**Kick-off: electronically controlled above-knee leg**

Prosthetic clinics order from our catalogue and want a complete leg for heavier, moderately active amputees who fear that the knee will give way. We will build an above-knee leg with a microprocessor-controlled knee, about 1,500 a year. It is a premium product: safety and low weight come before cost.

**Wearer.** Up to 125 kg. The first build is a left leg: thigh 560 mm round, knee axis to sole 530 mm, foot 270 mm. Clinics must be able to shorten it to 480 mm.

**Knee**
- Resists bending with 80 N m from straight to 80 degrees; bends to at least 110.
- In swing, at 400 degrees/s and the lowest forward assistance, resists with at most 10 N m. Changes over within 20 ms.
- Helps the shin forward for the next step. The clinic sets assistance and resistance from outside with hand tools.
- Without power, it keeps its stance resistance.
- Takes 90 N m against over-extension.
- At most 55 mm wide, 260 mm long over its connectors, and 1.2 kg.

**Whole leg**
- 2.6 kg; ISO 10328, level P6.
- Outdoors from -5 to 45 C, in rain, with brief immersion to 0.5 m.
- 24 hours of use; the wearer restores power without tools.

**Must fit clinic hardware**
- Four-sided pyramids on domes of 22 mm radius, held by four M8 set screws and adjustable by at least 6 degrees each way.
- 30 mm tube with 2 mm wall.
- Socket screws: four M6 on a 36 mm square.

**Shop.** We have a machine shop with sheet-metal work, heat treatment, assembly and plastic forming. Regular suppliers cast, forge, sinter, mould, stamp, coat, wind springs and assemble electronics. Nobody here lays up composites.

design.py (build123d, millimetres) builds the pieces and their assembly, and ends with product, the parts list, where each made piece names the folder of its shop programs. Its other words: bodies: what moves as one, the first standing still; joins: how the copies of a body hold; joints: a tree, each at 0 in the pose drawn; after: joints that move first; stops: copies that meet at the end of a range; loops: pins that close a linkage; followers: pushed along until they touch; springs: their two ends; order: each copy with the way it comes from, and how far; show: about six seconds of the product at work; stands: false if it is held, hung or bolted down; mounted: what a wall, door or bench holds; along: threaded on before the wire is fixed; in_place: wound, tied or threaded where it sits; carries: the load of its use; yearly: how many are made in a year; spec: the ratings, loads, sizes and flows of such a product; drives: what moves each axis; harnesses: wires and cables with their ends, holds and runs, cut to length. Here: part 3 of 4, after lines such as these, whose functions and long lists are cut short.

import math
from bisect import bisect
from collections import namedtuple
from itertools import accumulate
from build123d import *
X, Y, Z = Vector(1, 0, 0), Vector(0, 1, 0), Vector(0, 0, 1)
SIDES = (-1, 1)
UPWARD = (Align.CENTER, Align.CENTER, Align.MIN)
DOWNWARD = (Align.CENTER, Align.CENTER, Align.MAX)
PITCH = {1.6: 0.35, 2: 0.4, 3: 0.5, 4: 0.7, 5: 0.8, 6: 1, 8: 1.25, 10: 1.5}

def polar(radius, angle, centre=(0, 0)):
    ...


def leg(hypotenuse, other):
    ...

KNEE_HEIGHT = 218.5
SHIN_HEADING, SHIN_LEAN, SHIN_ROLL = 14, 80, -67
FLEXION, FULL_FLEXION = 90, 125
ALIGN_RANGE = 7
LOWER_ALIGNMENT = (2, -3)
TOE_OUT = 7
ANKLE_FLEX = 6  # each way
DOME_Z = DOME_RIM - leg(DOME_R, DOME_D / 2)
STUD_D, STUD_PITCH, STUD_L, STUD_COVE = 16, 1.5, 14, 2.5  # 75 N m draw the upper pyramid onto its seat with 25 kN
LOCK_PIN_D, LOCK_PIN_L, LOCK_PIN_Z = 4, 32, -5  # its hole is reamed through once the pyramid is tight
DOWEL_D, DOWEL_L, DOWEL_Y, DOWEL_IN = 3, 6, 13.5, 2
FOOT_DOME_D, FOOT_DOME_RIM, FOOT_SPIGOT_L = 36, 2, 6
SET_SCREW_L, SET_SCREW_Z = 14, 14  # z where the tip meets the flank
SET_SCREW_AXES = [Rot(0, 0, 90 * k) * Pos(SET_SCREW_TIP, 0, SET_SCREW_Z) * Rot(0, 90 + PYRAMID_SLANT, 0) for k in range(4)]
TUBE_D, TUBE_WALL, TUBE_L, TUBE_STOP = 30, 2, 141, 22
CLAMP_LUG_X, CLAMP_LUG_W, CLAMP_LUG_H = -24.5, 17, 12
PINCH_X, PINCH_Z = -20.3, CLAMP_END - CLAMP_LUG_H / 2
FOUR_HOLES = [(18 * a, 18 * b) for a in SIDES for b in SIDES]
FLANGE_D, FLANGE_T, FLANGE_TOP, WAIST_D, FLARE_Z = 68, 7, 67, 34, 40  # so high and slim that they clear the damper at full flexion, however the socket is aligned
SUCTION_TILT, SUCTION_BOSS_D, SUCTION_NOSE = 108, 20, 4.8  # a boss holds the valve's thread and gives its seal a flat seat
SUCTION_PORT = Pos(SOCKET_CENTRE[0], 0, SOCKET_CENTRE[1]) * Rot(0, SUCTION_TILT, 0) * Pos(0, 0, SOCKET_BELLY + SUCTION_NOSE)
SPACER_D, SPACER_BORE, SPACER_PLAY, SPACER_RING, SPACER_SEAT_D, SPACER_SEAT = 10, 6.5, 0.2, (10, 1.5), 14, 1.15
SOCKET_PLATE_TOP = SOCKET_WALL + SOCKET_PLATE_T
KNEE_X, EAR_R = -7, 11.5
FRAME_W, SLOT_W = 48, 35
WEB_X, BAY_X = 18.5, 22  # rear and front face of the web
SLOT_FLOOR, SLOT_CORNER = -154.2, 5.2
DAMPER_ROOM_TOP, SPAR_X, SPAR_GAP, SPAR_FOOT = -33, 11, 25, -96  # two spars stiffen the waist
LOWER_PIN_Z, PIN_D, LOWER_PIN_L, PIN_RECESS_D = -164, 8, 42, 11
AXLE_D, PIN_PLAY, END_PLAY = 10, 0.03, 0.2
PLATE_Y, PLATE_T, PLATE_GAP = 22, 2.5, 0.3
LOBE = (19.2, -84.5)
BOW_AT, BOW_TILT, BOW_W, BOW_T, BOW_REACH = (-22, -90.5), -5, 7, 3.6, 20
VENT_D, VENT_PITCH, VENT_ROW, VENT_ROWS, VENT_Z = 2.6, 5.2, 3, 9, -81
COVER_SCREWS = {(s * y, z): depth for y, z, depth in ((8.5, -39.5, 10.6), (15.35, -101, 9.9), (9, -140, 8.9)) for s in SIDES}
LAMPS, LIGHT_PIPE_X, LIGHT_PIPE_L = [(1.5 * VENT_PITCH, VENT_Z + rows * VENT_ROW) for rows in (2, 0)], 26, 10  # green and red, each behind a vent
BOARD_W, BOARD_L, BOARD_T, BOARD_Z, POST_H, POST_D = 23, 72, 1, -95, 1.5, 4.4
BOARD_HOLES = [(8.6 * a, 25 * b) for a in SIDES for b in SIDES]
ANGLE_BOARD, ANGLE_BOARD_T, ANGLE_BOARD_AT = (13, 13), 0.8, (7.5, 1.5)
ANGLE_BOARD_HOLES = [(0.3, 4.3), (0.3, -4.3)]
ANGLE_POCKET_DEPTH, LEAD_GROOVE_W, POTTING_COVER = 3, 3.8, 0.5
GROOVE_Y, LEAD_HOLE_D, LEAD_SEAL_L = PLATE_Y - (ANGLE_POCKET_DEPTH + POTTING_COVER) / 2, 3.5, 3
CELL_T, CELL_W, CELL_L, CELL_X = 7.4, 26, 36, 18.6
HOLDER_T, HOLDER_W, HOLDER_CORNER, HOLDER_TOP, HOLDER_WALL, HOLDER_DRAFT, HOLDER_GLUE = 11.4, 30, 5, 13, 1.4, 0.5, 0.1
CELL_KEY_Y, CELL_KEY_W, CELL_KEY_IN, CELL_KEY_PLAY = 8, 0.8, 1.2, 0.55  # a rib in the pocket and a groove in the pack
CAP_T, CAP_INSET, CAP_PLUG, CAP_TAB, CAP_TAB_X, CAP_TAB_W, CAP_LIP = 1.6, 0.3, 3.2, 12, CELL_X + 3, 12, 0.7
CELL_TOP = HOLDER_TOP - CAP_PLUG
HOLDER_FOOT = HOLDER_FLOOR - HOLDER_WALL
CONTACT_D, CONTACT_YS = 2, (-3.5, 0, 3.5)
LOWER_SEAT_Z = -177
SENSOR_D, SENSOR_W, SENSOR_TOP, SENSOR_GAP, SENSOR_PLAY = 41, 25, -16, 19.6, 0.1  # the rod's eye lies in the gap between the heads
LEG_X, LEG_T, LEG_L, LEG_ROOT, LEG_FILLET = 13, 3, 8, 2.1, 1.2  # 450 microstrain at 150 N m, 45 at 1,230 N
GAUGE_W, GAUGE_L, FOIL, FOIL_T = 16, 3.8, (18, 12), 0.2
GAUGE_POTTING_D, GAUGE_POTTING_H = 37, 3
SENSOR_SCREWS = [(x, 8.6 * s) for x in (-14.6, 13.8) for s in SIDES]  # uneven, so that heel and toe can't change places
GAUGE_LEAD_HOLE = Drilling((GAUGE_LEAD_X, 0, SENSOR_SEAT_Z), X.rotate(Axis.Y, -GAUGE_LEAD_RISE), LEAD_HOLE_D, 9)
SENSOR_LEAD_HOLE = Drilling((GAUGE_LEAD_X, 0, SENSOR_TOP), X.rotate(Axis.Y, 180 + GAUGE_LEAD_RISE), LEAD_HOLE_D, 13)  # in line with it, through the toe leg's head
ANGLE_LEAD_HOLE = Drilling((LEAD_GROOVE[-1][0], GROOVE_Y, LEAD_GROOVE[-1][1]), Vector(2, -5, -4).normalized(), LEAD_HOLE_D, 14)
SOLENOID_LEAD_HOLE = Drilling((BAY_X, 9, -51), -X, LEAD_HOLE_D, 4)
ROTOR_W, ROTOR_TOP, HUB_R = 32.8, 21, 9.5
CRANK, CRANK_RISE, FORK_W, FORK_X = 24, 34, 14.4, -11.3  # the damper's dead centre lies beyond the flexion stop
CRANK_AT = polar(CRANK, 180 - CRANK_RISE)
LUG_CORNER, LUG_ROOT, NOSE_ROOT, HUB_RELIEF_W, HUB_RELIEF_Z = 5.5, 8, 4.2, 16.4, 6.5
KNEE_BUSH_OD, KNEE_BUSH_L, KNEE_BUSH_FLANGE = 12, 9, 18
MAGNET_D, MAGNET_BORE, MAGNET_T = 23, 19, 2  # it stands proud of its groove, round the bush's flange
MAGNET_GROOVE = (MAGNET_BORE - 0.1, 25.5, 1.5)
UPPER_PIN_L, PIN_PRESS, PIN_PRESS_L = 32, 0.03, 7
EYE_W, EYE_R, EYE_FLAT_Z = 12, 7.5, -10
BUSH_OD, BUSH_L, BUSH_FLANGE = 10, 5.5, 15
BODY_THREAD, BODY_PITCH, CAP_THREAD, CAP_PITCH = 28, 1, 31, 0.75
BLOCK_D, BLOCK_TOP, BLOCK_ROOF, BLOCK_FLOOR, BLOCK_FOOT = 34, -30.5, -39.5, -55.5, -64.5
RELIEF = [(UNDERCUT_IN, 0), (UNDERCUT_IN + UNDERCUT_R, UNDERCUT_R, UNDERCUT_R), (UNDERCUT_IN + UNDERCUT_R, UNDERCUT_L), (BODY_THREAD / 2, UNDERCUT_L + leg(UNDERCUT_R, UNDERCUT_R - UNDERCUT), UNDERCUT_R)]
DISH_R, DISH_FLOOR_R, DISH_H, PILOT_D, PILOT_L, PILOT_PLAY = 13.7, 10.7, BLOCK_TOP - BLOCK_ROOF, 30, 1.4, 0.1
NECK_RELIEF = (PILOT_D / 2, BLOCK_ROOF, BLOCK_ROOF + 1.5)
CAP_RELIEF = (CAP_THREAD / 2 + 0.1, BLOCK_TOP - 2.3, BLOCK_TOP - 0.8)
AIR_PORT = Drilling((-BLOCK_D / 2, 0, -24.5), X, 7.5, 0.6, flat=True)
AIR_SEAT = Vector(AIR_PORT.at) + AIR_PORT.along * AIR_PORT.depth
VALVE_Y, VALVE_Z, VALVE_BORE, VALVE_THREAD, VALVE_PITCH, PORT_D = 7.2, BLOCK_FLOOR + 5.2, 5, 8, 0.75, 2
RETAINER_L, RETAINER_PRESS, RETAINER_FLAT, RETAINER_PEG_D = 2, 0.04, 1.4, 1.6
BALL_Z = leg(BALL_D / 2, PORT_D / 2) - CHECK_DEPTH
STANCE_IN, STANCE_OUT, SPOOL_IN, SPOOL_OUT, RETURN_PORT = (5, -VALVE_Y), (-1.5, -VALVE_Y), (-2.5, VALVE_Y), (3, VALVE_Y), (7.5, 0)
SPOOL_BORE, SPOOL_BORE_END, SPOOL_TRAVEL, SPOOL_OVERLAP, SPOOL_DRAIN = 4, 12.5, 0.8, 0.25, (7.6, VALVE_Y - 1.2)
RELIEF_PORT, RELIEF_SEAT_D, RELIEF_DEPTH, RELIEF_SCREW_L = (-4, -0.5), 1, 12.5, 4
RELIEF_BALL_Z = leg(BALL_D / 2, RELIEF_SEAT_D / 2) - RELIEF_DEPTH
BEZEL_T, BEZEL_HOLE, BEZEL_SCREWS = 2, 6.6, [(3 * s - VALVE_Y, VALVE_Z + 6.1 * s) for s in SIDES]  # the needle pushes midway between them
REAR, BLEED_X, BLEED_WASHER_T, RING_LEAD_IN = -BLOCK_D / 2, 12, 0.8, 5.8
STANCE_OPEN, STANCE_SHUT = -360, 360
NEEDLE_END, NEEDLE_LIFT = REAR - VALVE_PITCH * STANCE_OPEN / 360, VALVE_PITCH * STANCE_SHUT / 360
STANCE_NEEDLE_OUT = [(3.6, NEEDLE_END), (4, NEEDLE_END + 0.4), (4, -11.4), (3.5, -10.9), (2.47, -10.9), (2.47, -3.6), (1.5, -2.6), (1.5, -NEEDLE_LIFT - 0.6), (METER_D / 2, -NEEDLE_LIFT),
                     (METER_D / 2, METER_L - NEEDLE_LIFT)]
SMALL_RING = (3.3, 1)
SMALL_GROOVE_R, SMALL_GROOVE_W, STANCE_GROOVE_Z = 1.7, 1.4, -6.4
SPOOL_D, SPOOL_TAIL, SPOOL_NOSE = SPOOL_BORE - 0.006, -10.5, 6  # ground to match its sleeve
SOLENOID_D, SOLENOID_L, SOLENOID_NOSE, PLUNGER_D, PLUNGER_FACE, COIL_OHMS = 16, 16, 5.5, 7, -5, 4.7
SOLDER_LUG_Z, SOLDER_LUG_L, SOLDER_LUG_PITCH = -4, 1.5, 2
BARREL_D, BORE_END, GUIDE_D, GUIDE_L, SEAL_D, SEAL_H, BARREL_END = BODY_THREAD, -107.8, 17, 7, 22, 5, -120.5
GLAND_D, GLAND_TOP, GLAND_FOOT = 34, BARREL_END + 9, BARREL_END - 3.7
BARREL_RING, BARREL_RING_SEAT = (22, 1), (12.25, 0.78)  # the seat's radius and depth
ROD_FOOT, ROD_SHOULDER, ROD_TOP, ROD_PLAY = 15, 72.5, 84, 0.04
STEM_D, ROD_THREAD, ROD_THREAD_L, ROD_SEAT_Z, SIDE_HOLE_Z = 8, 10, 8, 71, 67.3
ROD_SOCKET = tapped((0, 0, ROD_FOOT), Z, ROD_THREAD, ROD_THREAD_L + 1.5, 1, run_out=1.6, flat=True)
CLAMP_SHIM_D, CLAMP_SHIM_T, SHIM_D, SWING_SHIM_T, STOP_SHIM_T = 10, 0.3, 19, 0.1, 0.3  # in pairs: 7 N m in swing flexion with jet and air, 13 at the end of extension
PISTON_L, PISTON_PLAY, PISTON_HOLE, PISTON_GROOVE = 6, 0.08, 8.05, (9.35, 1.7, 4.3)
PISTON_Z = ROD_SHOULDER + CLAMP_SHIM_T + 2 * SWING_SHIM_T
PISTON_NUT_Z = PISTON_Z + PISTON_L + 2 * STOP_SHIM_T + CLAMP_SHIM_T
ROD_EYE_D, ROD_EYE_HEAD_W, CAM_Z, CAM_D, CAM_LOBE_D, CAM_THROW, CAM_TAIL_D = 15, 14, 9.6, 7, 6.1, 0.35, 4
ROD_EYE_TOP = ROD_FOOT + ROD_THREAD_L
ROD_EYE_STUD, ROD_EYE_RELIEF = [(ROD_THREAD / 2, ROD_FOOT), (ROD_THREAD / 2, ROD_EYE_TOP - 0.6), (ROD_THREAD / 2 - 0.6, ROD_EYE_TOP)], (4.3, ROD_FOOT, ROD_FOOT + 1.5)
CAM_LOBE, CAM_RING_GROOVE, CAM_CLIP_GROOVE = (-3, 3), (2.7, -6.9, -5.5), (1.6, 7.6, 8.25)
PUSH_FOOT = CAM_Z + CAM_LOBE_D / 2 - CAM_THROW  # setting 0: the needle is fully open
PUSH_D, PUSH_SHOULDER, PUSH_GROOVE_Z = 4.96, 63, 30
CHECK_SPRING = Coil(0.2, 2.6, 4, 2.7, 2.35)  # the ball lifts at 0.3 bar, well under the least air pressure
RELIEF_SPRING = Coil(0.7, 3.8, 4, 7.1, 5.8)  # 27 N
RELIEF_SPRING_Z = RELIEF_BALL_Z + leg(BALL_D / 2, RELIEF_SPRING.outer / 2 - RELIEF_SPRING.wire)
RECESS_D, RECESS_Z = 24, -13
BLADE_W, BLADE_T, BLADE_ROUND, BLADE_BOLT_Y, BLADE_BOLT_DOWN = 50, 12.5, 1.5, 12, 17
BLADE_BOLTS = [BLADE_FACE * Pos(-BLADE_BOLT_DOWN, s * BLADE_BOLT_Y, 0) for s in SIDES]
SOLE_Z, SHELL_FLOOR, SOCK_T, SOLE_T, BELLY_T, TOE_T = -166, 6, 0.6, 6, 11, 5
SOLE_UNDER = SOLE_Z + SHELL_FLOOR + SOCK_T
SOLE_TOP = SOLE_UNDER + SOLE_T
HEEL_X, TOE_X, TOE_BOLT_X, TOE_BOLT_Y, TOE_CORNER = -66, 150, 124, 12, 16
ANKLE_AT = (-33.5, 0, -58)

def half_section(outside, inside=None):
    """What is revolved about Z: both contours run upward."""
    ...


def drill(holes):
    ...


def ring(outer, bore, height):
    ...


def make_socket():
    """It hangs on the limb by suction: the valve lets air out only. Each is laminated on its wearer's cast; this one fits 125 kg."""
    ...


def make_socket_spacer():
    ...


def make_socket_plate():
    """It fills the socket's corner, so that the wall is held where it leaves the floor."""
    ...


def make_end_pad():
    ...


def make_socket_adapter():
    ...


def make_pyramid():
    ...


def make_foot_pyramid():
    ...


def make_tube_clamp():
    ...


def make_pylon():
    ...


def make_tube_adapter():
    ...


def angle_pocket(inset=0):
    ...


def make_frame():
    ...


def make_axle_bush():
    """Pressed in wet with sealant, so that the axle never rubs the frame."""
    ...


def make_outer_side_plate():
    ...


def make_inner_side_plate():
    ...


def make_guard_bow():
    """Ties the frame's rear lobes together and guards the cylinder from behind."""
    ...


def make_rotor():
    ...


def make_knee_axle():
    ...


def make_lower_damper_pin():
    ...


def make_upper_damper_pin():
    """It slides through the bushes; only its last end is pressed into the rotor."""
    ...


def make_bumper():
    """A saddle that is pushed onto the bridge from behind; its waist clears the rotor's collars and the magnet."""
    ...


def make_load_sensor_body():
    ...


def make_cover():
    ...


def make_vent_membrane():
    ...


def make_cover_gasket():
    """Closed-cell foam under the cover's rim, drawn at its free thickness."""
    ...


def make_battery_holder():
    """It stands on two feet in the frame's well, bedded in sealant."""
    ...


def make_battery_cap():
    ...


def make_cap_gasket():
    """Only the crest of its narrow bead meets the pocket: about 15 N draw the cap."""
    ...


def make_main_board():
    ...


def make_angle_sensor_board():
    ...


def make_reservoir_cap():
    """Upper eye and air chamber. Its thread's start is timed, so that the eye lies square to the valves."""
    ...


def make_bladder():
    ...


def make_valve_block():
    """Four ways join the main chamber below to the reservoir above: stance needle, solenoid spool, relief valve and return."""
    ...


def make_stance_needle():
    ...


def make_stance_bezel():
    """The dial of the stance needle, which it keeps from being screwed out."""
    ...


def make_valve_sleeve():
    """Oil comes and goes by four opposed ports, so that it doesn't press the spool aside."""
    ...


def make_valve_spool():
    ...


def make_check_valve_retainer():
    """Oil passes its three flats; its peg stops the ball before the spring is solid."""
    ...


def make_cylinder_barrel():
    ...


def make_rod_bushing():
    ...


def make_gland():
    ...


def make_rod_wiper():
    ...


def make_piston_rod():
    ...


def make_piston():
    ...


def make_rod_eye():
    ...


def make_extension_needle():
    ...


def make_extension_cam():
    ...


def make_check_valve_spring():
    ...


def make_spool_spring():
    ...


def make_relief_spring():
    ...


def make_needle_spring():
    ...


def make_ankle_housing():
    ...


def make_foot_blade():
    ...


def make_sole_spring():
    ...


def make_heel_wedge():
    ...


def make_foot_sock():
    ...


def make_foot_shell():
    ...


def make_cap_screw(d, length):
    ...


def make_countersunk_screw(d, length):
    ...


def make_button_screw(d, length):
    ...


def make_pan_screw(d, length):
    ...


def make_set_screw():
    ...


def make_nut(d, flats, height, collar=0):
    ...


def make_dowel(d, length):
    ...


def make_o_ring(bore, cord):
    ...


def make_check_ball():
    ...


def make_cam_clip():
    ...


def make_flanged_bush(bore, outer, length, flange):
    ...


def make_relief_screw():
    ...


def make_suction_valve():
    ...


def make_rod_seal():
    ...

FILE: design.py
def make_solenoid():
    with BuildPart() as solenoid:
        revolve(half_section([(SOLENOID_D / 2 - 0.5, -SOLENOID_L), (SOLENOID_D / 2, 0.5 - SOLENOID_L), (SOLENOID_D / 2, 0), (VALVE_THREAD / 2, 0), (VALVE_THREAD / 2, SOLENOID_NOSE)]), Axis.Z)
        with Locations(*((SOLENOID_D / 2, s * SOLDER_LUG_PITCH / 2, SOLDER_LUG_Z) for s in SIDES)):
            Box(2 * SOLDER_LUG_L, 0.4, 1.2)
        room, pole = PLUNGER_D / 2 + 0.05, PLUNGER_FACE + SPOOL_TRAVEL
        revolve(half_section([(room, 1.5 - SOLENOID_L), (room, pole), (1.05, pole), (1.05, SOLENOID_NOSE)]), Axis.Z, mode=Mode.SUBTRACT)
    return solenoid.part


def make_solenoid_plunger():
    with BuildPart() as plunger:
        revolve(half_section([(PLUNGER_D / 2, 1.5 - SOLENOID_L), (PLUNGER_D / 2, PLUNGER_FACE), (1, PLUNGER_FACE), (1, SPOOL_TAIL - REAR)]), Axis.Z)
    return plunger.part


def make_air_valve():
    with BuildPart() as valve:
        revolve(half_section([(2.5, -3.5), (2.5, 0), (3.5, 0), (3.5, 3), (2.5, 3), (2.5, 7)], [(0.6, -3.5), (0.6, 7)]), Axis.Z)
        Cylinder(0.7, 3, align=UPWARD)  # its core
    return valve.part


def make_air_valve_cap():
    with BuildPart() as cap:
        Cylinder(3.5, 5.5, align=UPWARD)
        chamfer(cap.edges().sort_by(Axis.Z)[-1], 0.6)
        Cylinder(2.5, 4.3, align=UPWARD, mode=Mode.SUBTRACT)
    return cap.part


def make_battery():
    with BuildPart() as cell:
        with BuildSketch():
            RectangleRounded(CELL_T, CELL_W, 3)
            with Locations((CELL_T / 2, CELL_KEY_Y)):
                Rectangle(2 * (CELL_KEY_IN + CELL_KEY_PLAY), CELL_KEY_W + 2 * CELL_KEY_PLAY, mode=Mode.SUBTRACT)
        extrude(amount=CELL_L)
        with Locations((0, 0, CELL_L)):  # its pull tab, folded
            Box(0.4, 10, CAP_PLUG - 0.4, align=UPWARD)
    return cell.part


CONTACT_TAIL = 5


def make_battery_contact():
    with BuildPart() as contact:
        revolve(half_section([(1.4, -0.8), (1.4, 0), (CONTACT_D / 2 - 0.05, 0), (CONTACT_D / 2 - 0.05, HOLDER_WALL), (0.5, HOLDER_WALL), (0.5, HOLDER_WALL + 0.6)]), Axis.Z)
        with Locations((0, 0, -0.6)):
            Box(CONTACT_TAIL, 1.2, 0.4, align=(Align.MIN, Align.CENTER, Align.CENTER))
    return contact.part


CLIP_EYE = 1.5


def make_wire_clip():
    with BuildPart() as clip:
        Box(8, 5, 0.8, align=UPWARD)
        with Locations(Plane.YZ * Pos(0, CLIP_EYE)):
            Cylinder(1.4, 3)
            Hole(0.8)
    return clip.part


def make_strain_gauge():
    with BuildPart() as gauge:
        Box(FOIL_T, GAUGE_W, GAUGE_L)
    return gauge.part


def make_gauge_flex_link():
    with BuildPart() as link:
        Box(*FOIL, FOIL_T, align=DOWNWARD)
    return link.part


GAUGE_LEAD_D, ANGLE_LEAD_D, SOLENOID_LEAD_D = 2.6, 2.2, 1.9
GAUGES = [Pos(end * LEG_X + face * (LEG_T + FOIL_T) / 2, 0, -LEG_L / 2) for end in SIDES for face in SIDES]
GAUGE_PADS = Vector(GAUGE_LEAD_HOLE.at) + GAUGE_LEAD_HOLE.along * ((SENSOR_TOP + FOIL_T) / GAUGE_LEAD_HOLE.along.Z)


def make_gauge_potting():
    """Poured inside a collar, it buries legs, gauges, foil and joints."""
    with BuildPart() as potting:
        Cylinder(GAUGE_POTTING_D / 2, LEG_L, align=DOWNWARD)
        with Locations((0, 0, -GAUGE_POTTING_H)):
            Box(SENSOR_GAP, SENSOR_D, LEG_L, align=DOWNWARD, mode=Mode.SUBTRACT)
        add([make_load_sensor_body(), make_gauge_flex_link(), *(place * make_strain_gauge() for place in GAUGES)], mode=Mode.SUBTRACT)
        drill([SENSOR_LEAD_HOLE._replace(d=GAUGE_LEAD_D, depth=SENSOR_D)])  # where the lead lies
    return potting.part


def make_angle_potting():
    """It fills pocket and groove flush, over board, joints and lead."""
    with BuildPart() as potting:
        extrude(angle_pocket(), ANGLE_POCKET_DEPTH, dir=-Y)
        extrude(Pos(0, -POTTING_COVER, 0) * angle_pocket(0.4), ANGLE_POCKET_DEPTH, dir=-Y, mode=Mode.SUBTRACT)
        drill([ANGLE_LEAD_HOLE._replace(d=ANGLE_LEAD_D + 0.2)])
    return potting.part


# ======== Where everything stands
SHIN = Pos(0, 0, KNEE_HEIGHT) * Rot(0, 0, SHIN_HEADING) * Rot(0, SHIN_LEAN, 0) * Rot(0, 0, SHIN_ROLL)
KNEE = SHIN * Pos(KNEE_X, 0, 0)
ROTOR = KNEE * Rot(0, -FLEXION, 0)
TOP_PYRAMID = ROTOR * Pos(0, 0, ROTOR_TOP)
SOCKET = TOP_PYRAMID * Pos(0, 0, FLANGE_TOP)


def damper_at(flexion):
    """The upper pin's x and z, the length between the pins, and the damper's lean."""
    x, z = polar(CRANK, 180 - CRANK_RISE + flexion, (KNEE_X, 0))
    return x, z, math.hypot(x, z - LOWER_PIN_Z), math.degrees(math.atan2(x, z - LOWER_PIN_Z))


UPPER_PIN_X, UPPER_PIN_Z, DAMPER_L, DAMPER_LEAN = damper_at(FLEXION)
DAMPER = SHIN * Pos(UPPER_PIN_X, 0, UPPER_PIN_Z) * Rot(0, DAMPER_LEAN, 0)
ROD = DAMPER * Pos(0, 0, -DAMPER_L)
STANCE, SPOOL = (DAMPER * Pos(0, s * VALVE_Y, VALVE_Z) * Rot(0, 90, 0) for s in SIDES)
CAM = ROD * Pos(0, 0, CAM_Z) * Rot(0, 90, 0)
CHECK_VALVES = [DAMPER * Pos(*STANCE_OUT, BLOCK_ROOF), DAMPER * Pos(*SPOOL_OUT, BLOCK_ROOF), DAMPER * Pos(*RETURN_PORT, BLOCK_FLOOR) * Rot(180, 0, 0), ROD * Pos(0, 0, ROD_TOP)]
RELIEF_VALVE = DAMPER * Pos(*RELIEF_PORT, BLOCK_ROOF)
LOWER_PYRAMID = SHIN * Pos(0, 0, LOWER_SEAT_Z) * Rot(180, 0, 0)
PYLON = SHIN * Pos(0, 0, LOWER_SEAT_Z - DOME_Z) * Rot(*LOWER_ALIGNMENT, 0) * Pos(0, 0, DOME_Z)
CLAMP = PYLON * Rot(180, 0, 0)
FOOT_PYRAMID = PYLON * Pos(0, 0, -TUBE_L - 2 * TUBE_STOP) * Rot(0, 0, TOE_OUT)
FOOT = FOOT_PYRAMID * Pos(0, 0, -FOOT_DOME_RIM)
MAIN_BOARD = SHIN * Plane((BAY_X + POST_H, 0, BOARD_Z), x_dir=Y, z_dir=X).location
WIRE_CLIP = SHIN * Plane((WEB_X, SPAR_GAP / 2 - 2.7, SPAR_FOOT + 4), x_dir=Z, z_dir=-X).location
ANGLE_SENSOR = SHIN * Plane((ANGLE_BOARD_AT[0], PLATE_Y - ANGLE_POCKET_DEPTH, ANGLE_BOARD_AT[1]), x_dir=X, z_dir=Y).location


def on(frame, at, out=Z):
    return frame * Plane(at, z_dir=out).location


def in_hole(hole, depth):
    return on(SHIN, Vector(hole.at) + hole.along * depth, hole.along)


def point(frame, *at):
    return list((frame * Pos(*at)).position)


def way(frame, direction):
    return list((frame * Pos(direction)).position - frame.position)


def set_screws(receiver, pyramid):
    """Each screw is run in until the rim of its tip meets its flank of the pyramid."""
    places = []
    for axis in SET_SCREW_AXES:
        screw, flank = Plane(receiver * axis), Plane(pyramid * axis)
        square = min(screw.z_dir.dot(flank.z_dir), 1)
        out = ((flank.origin - screw.origin).dot(flank.z_dir) + 3.4 * leg(1, square)) / square
        places.append(receiver * axis * Pos(0, 0, out + SET_SCREW_L))
    return places


SET_SCREWS = [*set_screws(TOP_PYRAMID, TOP_PYRAMID), *set_screws(CLAMP, LOWER_PYRAMID), *set_screws(FOOT_PYRAMID, FOOT_PYRAMID)]
PLATE_SCREW_Y = PLATE_Y + PLATE_T + 0.18

if __name__ == "__main__":
    set_screw, contact, gauge, spacer, axle_bush = make_set_screw(), make_battery_contact(), make_strain_gauge(), make_socket_spacer(), make_axle_bush()
    bush, knee_bush = make_flanged_bush(PIN_D, BUSH_OD, BUSH_L, BUSH_FLANGE), make_flanged_bush(AXLE_D, KNEE_BUSH_OD, KNEE_BUSH_L, KNEE_BUSH_FLANGE)
    ball, check_spring, retainer = make_check_ball(), make_check_valve_spring(), make_check_valve_retainer()
    small_screw, small_ring = make_pan_screw(2, 5), make_o_ring(*SMALL_RING)
    assembly = Compound(children=[
        SOCKET * make_socket(),  # Socket-1
        SOCKET * make_socket_plate(),  # Socket plate-1
        *[SOCKET * Pos(x, y, -SPACER_SEAT) * spacer for x, y in FOUR_HOLES],  # Socket spacer
        *[SOCKET * Pos(x, y, -SPACER_SEAT / 2) * make_o_ring(*SPACER_RING) for x, y in FOUR_HOLES],  # Socket O-ring
        *[SOCKET * Pos(x, y, SOCKET_PLATE_TOP - 0.03) * make_countersunk_screw(6, 16) for x, y in FOUR_HOLES],  # Socket screw
        SOCKET * make_end_pad(),  # End pad-1
        SOCKET * SUCTION_PORT * make_suction_valve(),  # Suction valve-1
        TOP_PYRAMID * make_socket_adapter(),  # Socket adapter-1
        *[place * set_screw for place in SET_SCREWS],  # Alignment set screw
        TOP_PYRAMID * make_pyramid(),  # Pyramid-1
        on(TOP_PYRAMID, (0, -LOCK_PIN_L / 2, LOCK_PIN_Z), Y) * make_dowel(LOCK_PIN_D, LOCK_PIN_L),  # Pyramid pin-1
        ROTOR * make_rotor(),  # Rotor-1
        *[on(ROTOR, (0, s * ROTOR_W / 2, 0), Y * s) * knee_bush for s in SIDES],  # Knee bush
        on(ROTOR, (0, ROTOR_W / 2 - MAGNET_GROOVE[2], 0), Y) * ring(MAGNET_D, MAGNET_BORE, MAGNET_T),  # Encoder magnet-1
        on(ROTOR, (CRANK_AT[0], -UPPER_PIN_L / 2, CRANK_AT[1]), Y) * make_upper_damper_pin(),  # Upper damper pin-1
        SHIN * make_frame(),  # Frame-1
        *[on(KNEE, (0, s * PLATE_Y, 0), Y * -s) * axle_bush for s in SIDES],  # Axle bush
        on(KNEE, (0, 0, 0), Y) * make_knee_axle(),  # Knee axle-1
        SHIN * make_inner_side_plate(),  # Inner side plate-1
        SHIN * make_outer_side_plate(),  # Outer side plate-1
        *[on(KNEE, (0, s * PLATE_SCREW_Y, 0), Y * s) * make_countersunk_screw(4, 8) for s in SIDES],  # Axle screw
        *[on(SHIN, (LOBE[0], s * PLATE_SCREW_Y, LOBE[1]), Y * s) * make_countersunk_screw(4, 8) for s in SIDES],  # Side plate screw
        KNEE * make_bumper(),  # Bumper-1
        SHIN * Pos(BOW_AT[0], 0, BOW_AT[1]) * Rot(0, BOW_TILT, 0) * make_guard_bow(),  # Guard bow-1
        *[on(SHIN, (BOW_AT[0], s * (FRAME_W / 2 - 0.04), BOW_AT[1]), Y * s) * make_countersunk_screw(3, 10) for s in SIDES],  # Bow screw
        on(SHIN, (0, 0, LOWER_PIN_Z), Y) * make_lower_damper_pin(),  # Lower damper pin-1
        *[on(SHIN, (0, s * LOWER_PIN_L / 2, LOWER_PIN_Z), Y * s) * make_button_screw(5, 8) for s in SIDES],  # Pin screw
        LOWER_PYRAMID * make_load_sensor_body(),  # Load sensor body-1
        *[LOWER_PYRAMID * place * gauge for place in GAUGES],  # Strain gauge
        LOWER_PYRAMID * make_gauge_flex_link(),  # Gauge flex link-1
        LOWER_PYRAMID * make_gauge_potting(),  # Gauge potting-1
        *[SHIN * Pos(x, y, SLOT_FLOOR) * make_cap_screw(5, 12) for x, y in SENSOR_SCREWS],  # Sensor screw
        in_hole(GAUGE_LEAD_HOLE, 2) * ring(LEAD_HOLE_D, GAUGE_LEAD_D, LEAD_SEAL_L),  # Gauge lead seal-1
        in_hole(ANGLE_LEAD_HOLE, 5.5) * ring(LEAD_HOLE_D, ANGLE_LEAD_D, LEAD_SEAL_L),  # Angle lead seal-1
        in_hole(SOLENOID_LEAD_HOLE, 0) * ring(LEAD_HOLE_D, SOLENOID_LEAD_D, LEAD_SEAL_L),  # Solenoid lead seal-1
        SHIN * make_cover_gasket(),  # Cover gasket-1
        SHIN * make_cover(),  # Cover-1
        SHIN * make_vent_membrane(),  # Vent membrane-1
        *[on(SHIN, (LIGHT_PIPE_X, y, z), X) * make_dowel(VENT_D - 0.1, LIGHT_PIPE_L) for y, z in LAMPS],  # Light pipe
        *[on(SHIN, (WEB_X, y, z), -X) * make_pan_screw(2.2, 8) for y, z in COVER_SCREWS],  # Cover screw
        MAIN_BOARD * make_main_board(),  # Main board-1
        *[MAIN_BOARD * Pos(u, v, BOARD_T) * small_screw for u, v in BOARD_HOLES],  # Board screw
        ANGLE_SENSOR * make_angle_sensor_board(),  # Angle sensor board-1
        *[ANGLE_SENSOR * Pos(u, v, ANGLE_BOARD_T) * make_pan_screw(1.6, 3) for u, v in ANGLE_BOARD_HOLES],  # Angle board screw
        SHIN * make_angle_potting(),  # Angle potting-1
        WIRE_CLIP * make_wire_clip(),  # Wire clip-1
        SHIN * make_battery_holder(),  # Battery holder-1
        *[SHIN * Pos(CELL_X, y, HOLDER_FOOT) * contact for y in CONTACT_YS],  # Battery contact
        SHIN * Pos(CELL_X, 0, CELL_TOP - CELL_L) * make_battery(),  # Battery-1
        SHIN * make_battery_cap(),  # Battery cap-1
        SHIN * make_cap_gasket(),  # Cap gasket-1
        DAMPER * make_reservoir_cap(),  # Reservoir cap-1
        *[on(eye, (0, s * EYE_W / 2, 0), Y * s) * bush for eye in (DAMPER, ROD) for s in SIDES],  # Pivot bush
        on(DAMPER, AIR_SEAT, -AIR_PORT.along) * make_air_valve(),  # Air valve-1
        on(DAMPER, AIR_SEAT, -AIR_PORT.along) * Pos(0, 0, 3) * make_air_valve_cap(),  # Air valve cap-1
        DAMPER * Pos(0, 0, BLOCK_TOP) * make_bladder(),  # Bladder-1
        DAMPER * make_valve_block(),  # Valve block-1
        *[place * Pos(0, 0, BALL_Z) * ball for place in CHECK_VALVES],  # Check ball
        *[place * Pos(0, 0, -RETAINER_L - CHECK_SPRING.fitted) * check_spring for place in CHECK_VALVES],  # Check valve spring
        *[place * Pos(0, 0, -RETAINER_L) * retainer for place in CHECK_VALVES],  # Check valve retainer
        RELIEF_VALVE * Pos(0, 0, RELIEF_BALL_Z) * ball,  # Relief ball-1
        RELIEF_VALVE * Pos(0, 0, RELIEF_SPRING_Z) * make_relief_spring(),  # Relief spring-1
        RELIEF_VALVE * Pos(0, 0, RELIEF_SPRING_Z + RELIEF_SPRING.fitted) * make_relief_screw(),  # Relief screw-1
        STANCE * make_stance_needle(),  # Stance needle-1
        STANCE * Pos(0, 0, STANCE_GROOVE_Z + SMALL_GROOVE_W / 2) * small_ring,  # Needle O-ring-1
        DAMPER * Plane((REAR, -VALVE_Y, VALVE_Z), x_dir=-Y, z_dir=-X).location * make_stance_bezel(),  # Stance bezel-1
        *[on(DAMPER, (REAR - BEZEL_T, y, z), -X) * small_screw for y, z in BEZEL_SCREWS],  # Bezel screw
        STANCE * Pos(0, 0, BLEED_X) * ring(6, 3.2, BLEED_WASHER_T),  # Bleed washer-1
        STANCE * Pos(0, 0, BLEED_X + BLEED_WASHER_T) * make_button_screw(3, 5),  # Bleed screw-1

        SPOOL * make_valve_sleeve(),  # Valve sleeve-1
        SPOOL * make_valve_spool(),  # Valve spool-1
        SPOOL * Pos(0, 0, SPOOL_NOSE) * make_spool_spring(),  # Spool spring-1
        SPOOL * Pos(0, 0, REAR) * make_solenoid(),  # Solenoid-1
        SPOOL * Pos(0, 0, REAR) * make_solenoid_plunger(),  # Solenoid plunger-1
        SPOOL * Pos(0, 0, REAR + 0.4) * make_o_ring(8, 1),  # Solenoid O-ring-1
        DAMPER * make_cylinder_barrel(),  # Cylinder barrel-1
        DAMPER * Pos(0, 0, BLOCK_FLOOR - BARREL_RING_SEAT[1] / 2) * make_o_ring(*BARREL_RING),  # Barrel O-ring-1
        DAMPER * Pos(0, 0, BORE_END - GUIDE_L) * make_rod_bushing(),  # Rod bushing-1
        DAMPER * Pos(0, 0, BARREL_END) * make_rod_seal(),  # Rod seal-1
        DAMPER * make_gland(),  # Gland-1
        DAMPER * Pos(0, 0, GLAND_FOOT) * make_rod_wiper(),  # Rod wiper-1
        ROD * make_piston_rod(),  # Piston rod-1
        ROD * Pos(0, 0, PISTON_Z) * make_piston(),  # Piston-1
        ROD * Pos(0, 0, PISTON_Z + PISTON_L / 2) * make_o_ring(18, 2),  # Piston O-ring-1
        *[ROD * Pos(0, 0, z) * ring(CLAMP_SHIM_D, STEM_D + 0.05, CLAMP_SHIM_T) for z in (ROD_SHOULDER, PISTON_NUT_Z - CLAMP_SHIM_T)],  # Clamp shim
        *[ROD * Pos(0, 0, PISTON_Z - k * SWING_SHIM_T) * ring(SHIM_D, STEM_D + 0.05, SWING_SHIM_T) for k in (2, 1)],  # Swing valve shim
        *[ROD * Pos(0, 0, PISTON_Z + PISTON_L + k * STOP_SHIM_T) * ring(SHIM_D, STEM_D + 0.05, STOP_SHIM_T) for k in (0, 1)],  # Extension shim
        ROD * Pos(0, 0, PISTON_NUT_Z) * make_nut(STEM_D, 13, 4),  # Piston nut-1
        ROD * make_rod_eye(),  # Rod eye-1
        ROD * make_extension_needle(),  # Extension needle-1
        ROD * Pos(0, 0, PUSH_GROOVE_Z + SMALL_GROOVE_W / 2) * small_ring,  # Needle O-ring-2
        ROD * Pos(0, 0, PUSH_SHOULDER) * make_needle_spring(),  # Needle spring-1
        CAM * make_extension_cam(),  # Extension cam-1
        CAM * Pos(0, 0, CAM_RING_GROOVE[1] + SMALL_GROOVE_W / 2) * make_o_ring(5.3, 1),  # Cam O-ring-1
        CAM * Pos(0, 0, CAM_CLIP_GROOVE[1]) * make_cam_clip(),  # Cam clip-1
        CLAMP * make_tube_clamp(),  # Tube clamp-1
        on(CLAMP, (PINCH_X, CLAMP_LUG_W / 2 - 0.5, PINCH_Z), Y) * make_cap_screw(5, 16),  # Pinch bolt-1
        CLAMP * Pos(0, 0, TUBE_STOP) * make_pylon(),  # Pylon-1
        FOOT_PYRAMID * make_tube_adapter(),  # Tube adapter-1
        FOOT_PYRAMID * make_foot_pyramid(),  # Foot pyramid-1
        FOOT * Pos(0, DOWEL_Y, DOWEL_IN - DOWEL_L) * make_dowel(DOWEL_D, DOWEL_L),  # Pyramid dowel-1
        on(FOOT, (0, 0, RECESS_Z), -Z) * make_cap_screw(10, 16),  # Foot pyramid bolt-1
        FOOT * make_ankle_housing(),  # Ankle housing-1
        FOOT * make_foot_blade(),  # Foot blade-1
        *[FOOT * place * Pos(0, 0, BLADE_T) * ring(16, 8.4, 1.6) for place in BLADE_BOLTS],  # Blade washer
        *[FOOT * place * Pos(0, 0, BLADE_T + 1.6) * make_button_screw(8, 25) for place in BLADE_BOLTS],  # Blade bolt
        FOOT * make_sole_spring(),  # Sole spring-1
        FOOT * make_heel_wedge(),  # Heel wedge-1
        *[on(FOOT, (TOE_BOLT_X, s * TOE_BOLT_Y, SOLE_UNDER), -Z) * make_countersunk_screw(5, 20) for s in SIDES],  # Toe bolt
        *[FOOT * Pos(TOE_BOLT_X, s * TOE_BOLT_Y, SOLE_TOP + TOE_T) * ring(10, 5.3, 1) for s in SIDES],  # Toe washer
        *[FOOT * Pos(TOE_BOLT_X, s * TOE_BOLT_Y, SOLE_TOP + TOE_T + 1) * make_nut(5, 8, 4.7, 1.5) for s in SIDES],  # Toe nut
        FOOT * make_foot_sock(),  # Foot sock-1
        FOOT * Pos(0, 0, SOLE_Z) * make_foot_shell(),  # Foot shell-1
    ])


def made(name, material, finish, **more):
    return {name: {"folder": name.lower().replace(" ", "_"), "material": material, "finish": finish, **more}}


def bought(name, what, **more):
    return {name: {"bought": what, **more}}


def thread(male, d, pitch, start, end):
    return {"male": male, "d": d, "pitch": pitch, **{key: list(p) if isinstance(p, tuple) else [0, 0, p] for key, p in (("from", start), ("to", end))}}


def copies(name, count):
    return [f"{name}-{k + 1}" for k in range(count)]


def joint(name, kind, base, moves, frame, axis, travel, **more):
    return {"name": name, "type": kind, "on": base, "moves": moves, "at": list(frame.position), "axis": way(frame, axis), **({"range": travel} if travel else {}), **more}


def alignment(name, base, moves, frame, first_screw, pyramid, as_set=(0, 0)):
    """Once its four set screws are backed off, the receiver only rests on the dome, and rocks on it."""
    # The turn is only play, which the screws square up again; it is no setting
    travel = {axis: [-ALIGN_RANGE - used, ALIGN_RANGE - used] for axis, used in zip(("tilt", "lean", "turn"), (*as_set, 0))}
    return joint(name, "ball", base, moves, frame * Pos(0, 0, DOME_Z), Z, travel, after={f"set screw {first_screw + k}": SCREW_BACKED_OFF for k in range(4)},
                 holds_by=[f"Alignment set screw-{first_screw}", pyramid])


def put(what, frame=None, side=None, travel=40):
    return {"put": [what] if isinstance(what, str) else what, **({"from": way(frame, side), "travel": travel} if frame else {})}


def stack(frame, side, *pieces, travel=40):
    return [put(what, frame, side, travel) for what in pieces]


def both_sides(name):
    return [put(f"{name}-1", SHIN, -Y), put(f"{name}-2", SHIN, Y)]


def check_valve(k):
    return [f"Check {part}-{k}" for part in ("ball", "valve spring", "valve retainer")]


def group(name, *steps):
    return {"group": name, "steps": list(steps)}


def shin(*places):
    return [point(SHIN, *place) for place in places]


def through(hole, *depths):
    return [list(in_hole(hole, depth).position) for depth in depths]


def poured(what):
    return {**put(what), "in_place": "poured"}


def held(by, copy, frame, at, along):
    return {"by": by, "on": copy, "at": point(frame, *at), "along": way(frame, along)}


def terminal(by, copy, frame, at, out, row, pitch):
    return {"by": by, "on": copy, "at": point(frame, *at), "out": way(frame, out), "row": way(frame, row), "pitch": pitch}


def plug(ref, **more):
    return {"board": "Main board-1", "ref": ref, **more}


def wires(end, size, amps, **nets):
    return [[net.replace("VDD", "+3V0"), f"{end}.{pin}", f"main.{pin}", f"{size} PTFE {colour}", amps] for pin, (net, colour) in enumerate(nets.items(), 1)]


TAPE_Z = BLOCK_FOOT - 2
DAMPER_IN = {"after": "Pin screw-2"}
WEARER_NEWTONS, BRAKING_TORQUE = 1230, 80  # a wearer of 125 kg; N m at the knee
# The stance valve meters only what the rod displaces: 80 N m makes 215 to 250 bar from 15 to 70 degrees, and 325 at 90. Beyond 92 degrees, and in a stumble, the relief valve sets the limit.
RELIEF_BAR, RELIEF_RISE = 340, 14  # it lifts at the first, and passes 400 degrees a second at so much more
AIR_BAR = 32  # pumped to 100 psi with the knee straight, warmed to 45 C, then fully bent at once; 18 if slowly and at 20 C
OIL_BAR = AIR_BAR + RELIEF_BAR + RELIEF_RISE
SCREW_BACKED_OFF, SCREW_OUT = 4 * 360, 13 * 360
ALLOY, PALE, BLACK, NAVY, STEEL = "aluminium 7075-T6", "#eef1f4 paint", "#1d1f24 anodised aluminium", "#1f2d5e", "stainless steel"
STAINLESS = {"material": "stainless steel A4", "finish": STEEL}
NITRILE = {"material": "rubber NBR", "finish": "black rubber"}
SOLENOID = "wet-pin tubular push solenoid 16 x 16, 4.7 ohm, 3.6 V 2.8 W at 10% duty, stroke 0.8, M8x0.75 nose, 50 bar, solder lugs"
POTTING = {"what": "two-part polyurethane potting compound", "material": "polyurethane", "finish": "black rubber"}
LEAD_SEALS = [f"{lead} lead seal-1" for lead in ("Gauge", "Angle", "Solenoid")]
FOOT_SPRINGS = {"what": "prosthetic foot keel set, unidirectional glass-epoxy, size 27, for 125 kg", "material": "glass-epoxy laminate", "finish": "#eaa92c paint"}
SHIM = {"material": "stainless spring steel 301", "finish": STEEL}

product = {
    "name": "Microprocessor prosthetic knee leg",
    "yearly": 1500,
    "pieces": {
        **made("End pad", "silicone", "grey rubber"),
        **made("Socket plate", "aluminium 6061-T6", BLACK),
        **made("Socket spacer", ALLOY, "anodised aluminium"),
        **made("Socket adapter", ALLOY, BLACK),
        **made("Pyramid", "stainless steel 420", STEEL, threads=[thread(True, STUD_D, STUD_PITCH, -STUD_L, -STUD_COVE)]),
        **made("Foot pyramid", "stainless steel 420", STEEL),
        **made("Rotor", ALLOY, BLACK, threads=[thread(False, STUD_D, STUD_PITCH, ROTOR_TOP, HUB_RELIEF_Z)]),
        **made("Frame", ALLOY, PALE),
        **made("Inner side plate", "aluminium 6061-T6", PALE),
        **made("Outer side plate", "aluminium 6061-T6", PALE),
        **made("Guard bow", ALLOY, PALE),
        **made("Knee axle", "stainless steel 420", STEEL),
        **made("Axle bush", "phosphor bronze", "bronze"),
        **made("Lower damper pin", "stainless steel 420", STEEL),
        **made("Upper damper pin", "stainless steel 420", STEEL),
        **made("Bumper", "TPU", "black rubber"),
        **made("Load sensor body", "stainless steel 420", STEEL),
        **made("Cover", "PC-ABS", NAVY + " paint"),
        **made("Cover gasket", "foam", "black rubber"),
        **made("Battery holder", "PC-ABS V0", "black plastic"),
        **made("Battery cap", "PC-ABS", "#6b7476 plastic"),
        **made("Cap gasket", "rubber EPDM", "grey rubber"),
        **made("Main board", "FR4", "green"),
        **made("Angle sensor board", "FR4", "green"),
        **made("Reservoir cap", ALLOY, "#e6e9ec anodised aluminium", threads=[thread(False, CAP_THREAD, CAP_PITCH, BLOCK_ROOF, CAP_RELIEF[1])]),
        **made("Valve block", ALLOY, "#e6e9ec anodised aluminium",
               threads=[thread(True, CAP_THREAD, CAP_PITCH, BLOCK_TOP - PILOT_L, NECK_RELIEF[2]), thread(False, BODY_THREAD, BODY_PITCH, BLOCK_FOOT, BLOCK_FLOOR - RELIEF[-1][1]),
                        thread(False, VALVE_THREAD, VALVE_PITCH, (REAR, -VALVE_Y, VALVE_Z), (REAR + 6.8, -VALVE_Y, VALVE_Z))]),
        **made("Bladder", "rubber NBR", "black rubber"),
        **made("Stance needle", "stainless steel 303", STEEL, threads=[thread(True, VALVE_THREAD, VALVE_PITCH, NEEDLE_END, STANCE_NEEDLE_OUT[3][1])]),
        **made("Stance bezel", "stainless steel 304", STEEL),
        **made("Valve sleeve", "stainless steel 420", STEEL),
        **made("Valve spool", "stainless steel 420", STEEL),
        **made("Check valve retainer", ALLOY, "aluminium"),
        **made("Check valve spring", "spring steel", "steel"),
        **made("Spool spring", "spring steel", "steel"),
        **made("Relief spring", "spring steel", "steel"),
        **made("Needle spring", "spring steel", "steel"),
        **made("Cylinder barrel", ALLOY, NAVY + " anodised aluminium", threads=[thread(True, BODY_THREAD, BODY_PITCH, BLOCK_FLOOR - 2, BLOCK_FOOT), thread(True, BODY_THREAD, BODY_PITCH, BARREL_END, GLAND_TOP)]),
        **made("Rod bushing", "phosphor bronze", "bronze"),
        **made("Gland", "alloy steel 42CrMo4", "nickel", threads=[thread(False, BODY_THREAD, BODY_PITCH, GLAND_TOP, BARREL_END + RELIEF[-1][1])]),
        **made("Rod wiper", "rubber NBR", "black rubber"),
        **made("Piston rod", "alloy steel 42CrMo4", "chrome", threads=[thread(False, ROD_THREAD, 1, ROD_FOOT, ROD_FOOT + ROD_SOCKET.thread_depth), thread(True, STEM_D, 1, ROD_TOP, PISTON_Z + PISTON_L)]),
        **made("Piston", ALLOY, "anodised aluminium"),
        **made("Rod eye", ALLOY, "anodised aluminium", threads=[thread(True, ROD_THREAD, 1, ROD_EYE_TOP, ROD_EYE_RELIEF[2])]),
        **made("Extension needle", "stainless steel 420", STEEL),
        **made("Extension cam", "stainless steel 420", STEEL),
        **made("Tube clamp", ALLOY, BLACK),
        **made("Pylon", ALLOY, BLACK),
        **made("Tube adapter", ALLOY, BLACK),
        **made("Ankle housing", ALLOY, BLACK),
        **made("Heel wedge", "rubber EPDM", "black rubber"),
        **made("Foot shell", "foam", "#dfb08c plastic"),
        **bought("Socket", "prosthetic socket laminated over the wearer's cast, carbon-epoxy 2.5 mm with glass outer plies, trimmed and drilled", material="carbon-epoxy laminate", finish="#141416 plastic", grams=403,
                 threads=[thread(False, 10, 1, tuple(point(SUCTION_PORT, 0, 0, 0)), tuple(point(SUCTION_PORT, 0, 0, -SUCTION_NOSE)))]),
        **bought("Socket screw", "ISO10642 M6x16 with nylon patch", **STAINLESS),
        **bought("Suction valve", "one-way expulsion valve for prosthetic sockets, with release button and seal, M10x1", material="acetal (POM)", finish="black plastic", grams=3,
                 threads=[thread(True, 10, 1, 0, -SUCTION_NOSE)]),
        **bought("Alignment set screw", "ISO4026 M8x14 with thread lock", **STAINLESS),
        **bought("Pyramid dowel", "ISO2338 3x6", **STAINLESS),
        **bought("Pyramid pin", "ISO2338 4x32", **STAINLESS),
        **bought("Foot pyramid bolt", "ISO4762 M10x16 with thread lock, A4-80", **STAINLESS),
        **bought("Axle screw", "ISO10642 M4x8 with thread lock", **STAINLESS),
        **bought("Side plate screw", "ISO10642 M4x8 with thread lock", **STAINLESS),
        **bought("Bow screw", "ISO10642 M3x10 with thread lock", **STAINLESS),
        **bought("Pin screw", "ISO7380 M5x8 with thread lock", **STAINLESS),
        **bought("Sensor screw", "ISO4762 M5x12 with thread lock, A4-80", **STAINLESS),
        **bought("Cover screw", "TAPPING 2.2x8 with sealant under the head", **STAINLESS),
        **bought("Board screw", "ISO7045 M2x5 with nylon patch", **STAINLESS),
        **bought("Bezel screw", "ISO7045 M2x5 with thread lock", **STAINLESS),
        **bought("Angle board screw", "ISO7045 M1.6x3 with thread lock", **STAINLESS),
        **bought("Bleed screw", "ISO7380 M3x5", **STAINLESS),
        **bought("Bleed washer", "soft sealing washer 3.2 x 6 x 0.8", material="aluminium", finish="aluminium", grams=0.04),
        **bought("Pinch bolt", "ISO4762 M5x16 with thread lock", **STAINLESS),
        **bought("Blade bolt", "ISO7380 M8x25 with thread lock", **STAINLESS),
        **bought("Blade washer", "ISO7089 M8", **STAINLESS),
        **bought("Toe bolt", "ISO10642 M5x20", **STAINLESS),
        **bought("Toe washer", "ISO7089 M5", **STAINLESS),
        **bought("Toe nut", "ISO7040 M5", **STAINLESS),
        **bought("Piston nut", "ISO4035 M8x1 with thread lock"),
        **bought("Cam clip", "DIN6799 3.2", **STAINLESS),
        **bought("Check ball", "BALL 3"),
        **bought("Relief ball", "BALL 3"),
        **bought("Relief screw", "hollow lock screw M5 x 4, hexagon right through, with thread lock", **STAINLESS, grams=0.4, threads=[thread(True, 5, PITCH[5], 0, RELIEF_SCREW_L)]),
        **bought("Needle O-ring", "ORING 3.3x1", **NITRILE),  # 90 Shore A
        **bought("Cam O-ring", "ORING 5.3x1", **NITRILE),
        **bought("Solenoid O-ring", "ORING 8x1", **NITRILE),
        **bought("Piston O-ring", "ORING 18x2", **NITRILE),
        **bought("Barrel O-ring", "ORING 22x1", **NITRILE),  # 90 Shore A
        **bought("Socket O-ring", "ORING 10x1.5", **NITRILE),
        **bought("Knee bush", "flanged composite bush 10 x 12 x 9, flange 18, bronze-backed", material="bronze strip with sintered bronze and PTFE lining", finish="bronze", grams=3.6),
        **bought("Pivot bush", "flanged composite bush 8 x 10 x 5.5, flange 15", material="mild steel strip with sintered bronze and PTFE lining", finish="tin-plated steel", grams=1.9),
        **bought("Rod seal", "hydraulic rod seal 14 x 22 x 5, polyurethane u-cup, 400 bar", material="polyurethane 93 shore a", finish="blue", grams=1.1),
        **bought("Clamp shim", "damper valve shim 8 x 10 x 0.3", **SHIM, grams=0.07),
        **bought("Swing valve shim", "damper valve shim 8 x 19 x 0.1", **SHIM, grams=0.18),
        **bought("Extension shim", "damper valve shim 8 x 19 x 0.3", **SHIM, grams=0.55),
        **bought("Solenoid", SOLENOID, material="stainless steel 430", finish="blackened steel", grams=20,
                 threads=[thread(True, VALVE_THREAD, VALVE_PITCH, 0, SOLENOID_NOSE)]),
        **bought("Solenoid plunger", SOLENOID, material="stainless steel 430", finish=STEEL, grams=3.1),
        **bought("Air valve", "miniature air filling valve M5x0.5 with bonded seal, 35 bar", **STAINLESS, grams=1.9,
                 threads=[thread(True, 5, 0.5, 0, -3.5), thread(True, 5, 0.5, 3, 7)]),
        **bought("Air valve cap", "sealing valve cap M5x0.5", material="aluminium", finish="aluminium", grams=0.35, threads=[thread(False, 5, 0.5, 0, 4.3)]),
        **bought("Encoder magnet", "ring magnet 23 x 19 x 2, magnetised across, neodymium", material="neodymium", finish="nickel", grams=2),
        **bought("Strain gauge", "foil strain gauge, two parallel grids, 1 kilohm in series, with enamelled leads", material="polyimide", finish="#c98a2b plastic", grams=0.02),
        **bought("Gauge flex link", "bondable terminal foil for strain gauges, 6 tracks, with bridge completion", material="polyimide", finish="#c98a2b plastic", grams=0.06),  # etched to order by the gauges' maker
        **bought("Battery", "lithium-ion battery 3.7 V 0.71 Ah with protection circuit, thermistor, keyway and pull tab", material="lithium-ion cell in a plastic case", finish="light grey plastic", grams=15),
        **bought("Battery contact", "spring-loaded battery contact 2 A, flanged, with solder tail", material="brass", finish="gold", grams=0.1),
        **bought("Wire clip", "self-adhesive cable clip 1.5", material="PA6", finish="black plastic", grams=0.06),
        **bought("Vent membrane", "self-adhesive waterproof vent membrane 35 x 31", material="fabric", finish="black fabric", grams=0.2),
        **bought("Light pipe", "round light pipe 2.5 x 10", material="PC", finish="clear", grams=0.06),
        **bought("Gauge potting", **POTTING, grams=2.8),
        **bought("Angle potting", **POTTING, grams=0.8),
        **bought("Gauge lead seal", **POTTING, grams=0.02),
        **bought("Angle lead seal", **POTTING, grams=0.02),
        **bought("Solenoid lead seal", **POTTING, grams=0.02),
        # The two leaves are a foot maker's matched set, chosen by the wearer's weight and shoe size: 14 mm at the toe under his weight.
        **bought("Foot blade", **FOOT_SPRINGS, grams=270),
        **bought("Sole spring", **FOOT_SPRINGS, grams=120),
        **bought("Foot sock", "prosthetic foot sock, polyethylene fibre, size 27", material="fabric", finish="white fabric", grams=14),
    },
    # Valve balls, their springs, the shims and the bladder move within their bodies
    "bodies": {
        "rotor": ["Rotor-1", "Pyramid-1", "Pyramid pin-1", *copies("Knee bush", 2), "Encoder magnet-1", "Upper damper pin-1"],
        "socket": ["Socket-1", "Socket plate-1", *copies("Socket spacer", 4), *copies("Socket O-ring", 4), *copies("Socket screw", 4), "End pad-1", "Suction valve-1", "Socket adapter-1"],
        "shin": ["Frame-1", *copies("Axle bush", 2), "Knee axle-1", "Inner side plate-1", "Outer side plate-1", *copies("Axle screw", 2), *copies("Side plate screw", 2), "Bumper-1",
                 "Guard bow-1", *copies("Bow screw", 2), "Lower damper pin-1", *copies("Pin screw", 2), "Load sensor body-1", *copies("Strain gauge", 4), "Gauge flex link-1", *copies("Sensor screw", 4),
                 "Gauge potting-1", *LEAD_SEALS, "Cover-1", "Cover gasket-1", "Vent membrane-1", *copies("Light pipe", 2), *copies("Cover screw", 6), "Main board-1", *copies("Board screw", 4),
                 "Angle sensor board-1", *copies("Angle board screw", 2), "Angle potting-1", "Battery holder-1", *copies("Battery contact", 3), "Wire clip-1"],
        "cylinder": ["Reservoir cap-1", *copies("Pivot bush", 2), "Air valve-1", "Air valve cap-1", "Bladder-1", "Valve block-1", *copies("Check ball", 3), *copies("Check valve spring", 3),
                     *copies("Check valve retainer", 3), "Stance bezel-1", *copies("Bezel screw", 2), "Spool spring-1", "Solenoid-1", "Solenoid O-ring-1", "Cylinder barrel-1", "Barrel O-ring-1",
                     "Rod bushing-1", "Rod seal-1", "Gland-1", "Rod wiper-1", "Bleed washer-1", "Bleed screw-1", "Valve sleeve-1", "Relief ball-1", "Relief spring-1", "Relief screw-1"],
        "rod": ["Piston rod-1", "Piston-1", "Piston O-ring-1", *copies("Clamp shim", 2), *copies("Swing valve shim", 2), *copies("Extension shim", 2), "Piston nut-1", "Check ball-4",
                "Check valve spring-4", "Check valve retainer-4", "Rod eye-1", "Pivot bush-3", "Pivot bush-4", "Needle spring-1"],
        "spool": ["Valve spool-1"],
        "plunger": ["Solenoid plunger-1"],
        "stance needle": ["Stance needle-1", "Needle O-ring-1"],
        "extension cam": ["Extension cam-1", "Cam O-ring-1", "Cam clip-1"],
        "extension needle": ["Extension needle-1", "Needle O-ring-2"],
        "battery cap": ["Battery cap-1", "Cap gasket-1"],
        "battery": ["Battery-1"],
        "clamp": ["Tube clamp-1", "Pinch bolt-1"],
        "pylon": ["Pylon-1", "Tube adapter-1"],
        "foot": ["Foot pyramid-1", "Pyramid dowel-1", "Foot pyramid bolt-1", "Ankle housing-1", *copies("Blade washer", 2), *copies("Blade bolt", 2)],
        "keel": ["Foot blade-1", "Sole spring-1", "Heel wedge-1", *copies("Toe bolt", 2), *copies("Toe washer", 2), *copies("Toe nut", 2), "Foot sock-1", "Foot shell-1"],
        **{f"set screw {k}": [f"Alignment set screw-{k}"] for k in range(1, 13)},
    },
    # The threads of reservoir cap, barrel, gland, rod eye and solenoid take thread lock as well.
    "joins": [
        ["Pyramid dowel-1", "Ankle housing-1", "press"],
        *([copy, "Frame-1", "press"] for copy in copies("Axle bush", 2)),
        *([copy, "Rotor-1", "press"] for copy in (*copies("Knee bush", 2), "Upper damper pin-1", "Pyramid pin-1")),
        ["Encoder magnet-1", "Rotor-1", "glue"],
        ["Bumper-1", "Frame-1", "press"],
        *([copy, "Load sensor body-1", "glue"] for copy in (*copies("Strain gauge", 4), "Gauge flex link-1", "Gauge potting-1")),
        *([copy, "Cover-1", "glue"] for copy in ("Vent membrane-1", *copies("Light pipe", 2))),
        *([copy, "Frame-1", "glue"] for copy in ("Wire clip-1", "Battery holder-1", "Cover gasket-1", "Angle potting-1", *LEAD_SEALS)),
        ["Valve sleeve-1", "Valve block-1", "glue"],  # retaining compound, which also seals between the ports
        ["End pad-1", "Socket plate-1", "press"],
        *([copy, "Battery holder-1", "glue"] for copy in copies("Battery contact", 3)),  # the epoxy seals the pocket
        ["Cap gasket-1", "Battery cap-1", "glue"],
        *([f"Pivot bush-{k}", "Reservoir cap-1" if k < 3 else "Rod eye-1", "press"] for k in range(1, 5)),
        *([f"Check valve retainer-{k}", "Valve block-1" if k < 4 else "Piston rod-1", "press"] for k in range(1, 5)),
        ["Rod bushing-1", "Cylinder barrel-1", "press"],
        ["Rod wiper-1", "Gland-1", "glue"],
        ["Pylon-1", "Tube adapter-1", "glue"],
        ["Heel wedge-1", "Sole spring-1", "glue"],
    ],
    "joints": [
        *(joint(f"set screw {k + 1}", "screw", ("socket", "clamp", "pylon")[k // 4], f"set screw {k + 1}", place, Z, [0, SCREW_OUT], pitch=PITCH[8], comes_out=True) for k, place in enumerate(SET_SCREWS)),
        alignment("upper alignment", "rotor", "socket", TOP_PYRAMID, 1, "Pyramid-1"),
        joint("knee", "hinge", "rotor", "shin", KNEE, Y, [-FLEXION, FULL_FLEXION - FLEXION], holds_by=["Piston O-ring-1", "Cylinder barrel-1"], lifted=True),
        joint("damper pivot", "hinge", "rotor", "cylinder", DAMPER, Y, [f - FLEXION + damper_at(f)[3] - DAMPER_LEAN for f in (-1, FULL_FLEXION + 1)]),
        joint("damper stroke", "slide", "cylinder", "rod", ROD, Z, [DAMPER_L + BORE_END - ROD_SHOULDER - CLAMP_SHIM_T, DAMPER_L + BLOCK_FLOOR - ROD_TOP]),
        joint("solenoid", "slide", "cylinder", "plunger", SPOOL * Pos(0, 0, REAR), Z, [0, SPOOL_TRAVEL]),
        joint("spool", "slide", "cylinder", "spool", SPOOL, Z, [0, SPOOL_TRAVEL]),
        joint("stance setting", "screw", "cylinder", "stance needle", STANCE, Z, [STANCE_OPEN, STANCE_SHUT], pitch=VALVE_PITCH, holds_by=["Needle O-ring-1", "Valve block-1"]),
        joint("extension setting", "hinge", "rod", "extension cam", CAM, Z, None, holds_by=["Cam O-ring-1", "Rod eye-1"]),
        joint("extension needle", "slide", "rod", "extension needle", ROD * Pos(0, 0, PUSH_FOOT), Z, [0, 2 * CAM_THROW]),
        joint("battery cap", "slide", "shin", "battery cap", SHIN * Pos(CELL_X, 0, HOLDER_TOP), Z, [0, 70], comes_out=True, holds_by=["Cap gasket-1", "Battery holder-1"]),
        joint("battery", "slide", "shin", "battery", SHIN * Pos(CELL_X, 0, CELL_TOP), Z, [0, 60], comes_out=True, after={"battery cap": 70}),
        alignment("lower alignment", "shin", "clamp", LOWER_PYRAMID, 5, "Load sensor body-1", (-2.5, -2.5)),
        joint("toe-out", "hinge", "clamp", "pylon", CLAMP * Pos(0, 0, PINCH_Z), Z, None, holds_by=["Tube clamp-1", "Pylon-1"], lifted=True),  # only with the pinch bolt slackened
        alignment("foot alignment", "pylon", "foot", FOOT_PYRAMID, 9, "Foot pyramid-1"),
        joint("ankle", "hinge", "foot", "keel", FOOT * Pos(ANKLE_AT), Y, [-ANKLE_FLEX, ANKLE_FLEX], flexes="Foot blade-1"),
    ],
    "loops": [{"between": ["rod", "shin"], "at": point(ROD, 0, 0, 0), "axis": way(SHIN, Y)}],
    "stops": [
        *({"joint": "knee", "at": end - FLEXION, "between": ["Rotor-1", "Bumper-1"]} for end in (0, FULL_FLEXION)),
        {"joint": "stance setting", "at": STANCE_OPEN, "between": ["Stance needle-1", "Stance bezel-1"]},
        {"joint": "stance setting", "at": STANCE_SHUT, "between": ["Stance needle-1", "Valve block-1"]},
    ],
    "followers": [{"joint": "spool", "between": ["Valve spool-1", "Solenoid plunger-1"], "toward": -1},
                  {"joint": "extension needle", "between": ["Extension needle-1", "Extension cam-1"], "toward": -1}],
    "springs": [{"copy": "Spool spring-1", "from": ["spool", point(SPOOL, 0, 0, SPOOL_NOSE)], "to": ["cylinder", point(SPOOL, 0, 0, SPOOL_BORE_END)]},
                {"copy": "Needle spring-1", "from": ["extension needle", point(ROD, 0, 0, PUSH_SHOULDER)], "to": ["rod", point(ROD, 0, 0, ROD_SEAT_Z)]}],
    # The wearer's hip moves the knee; the only drive is the solenoid, which opens the spool in 10 ms.
    "drives": [{"joint": "solenoid", "by": ["Solenoid-1", "Solenoid plunger-1"], "rated": 2, "peak": 3, "speed": 80}],
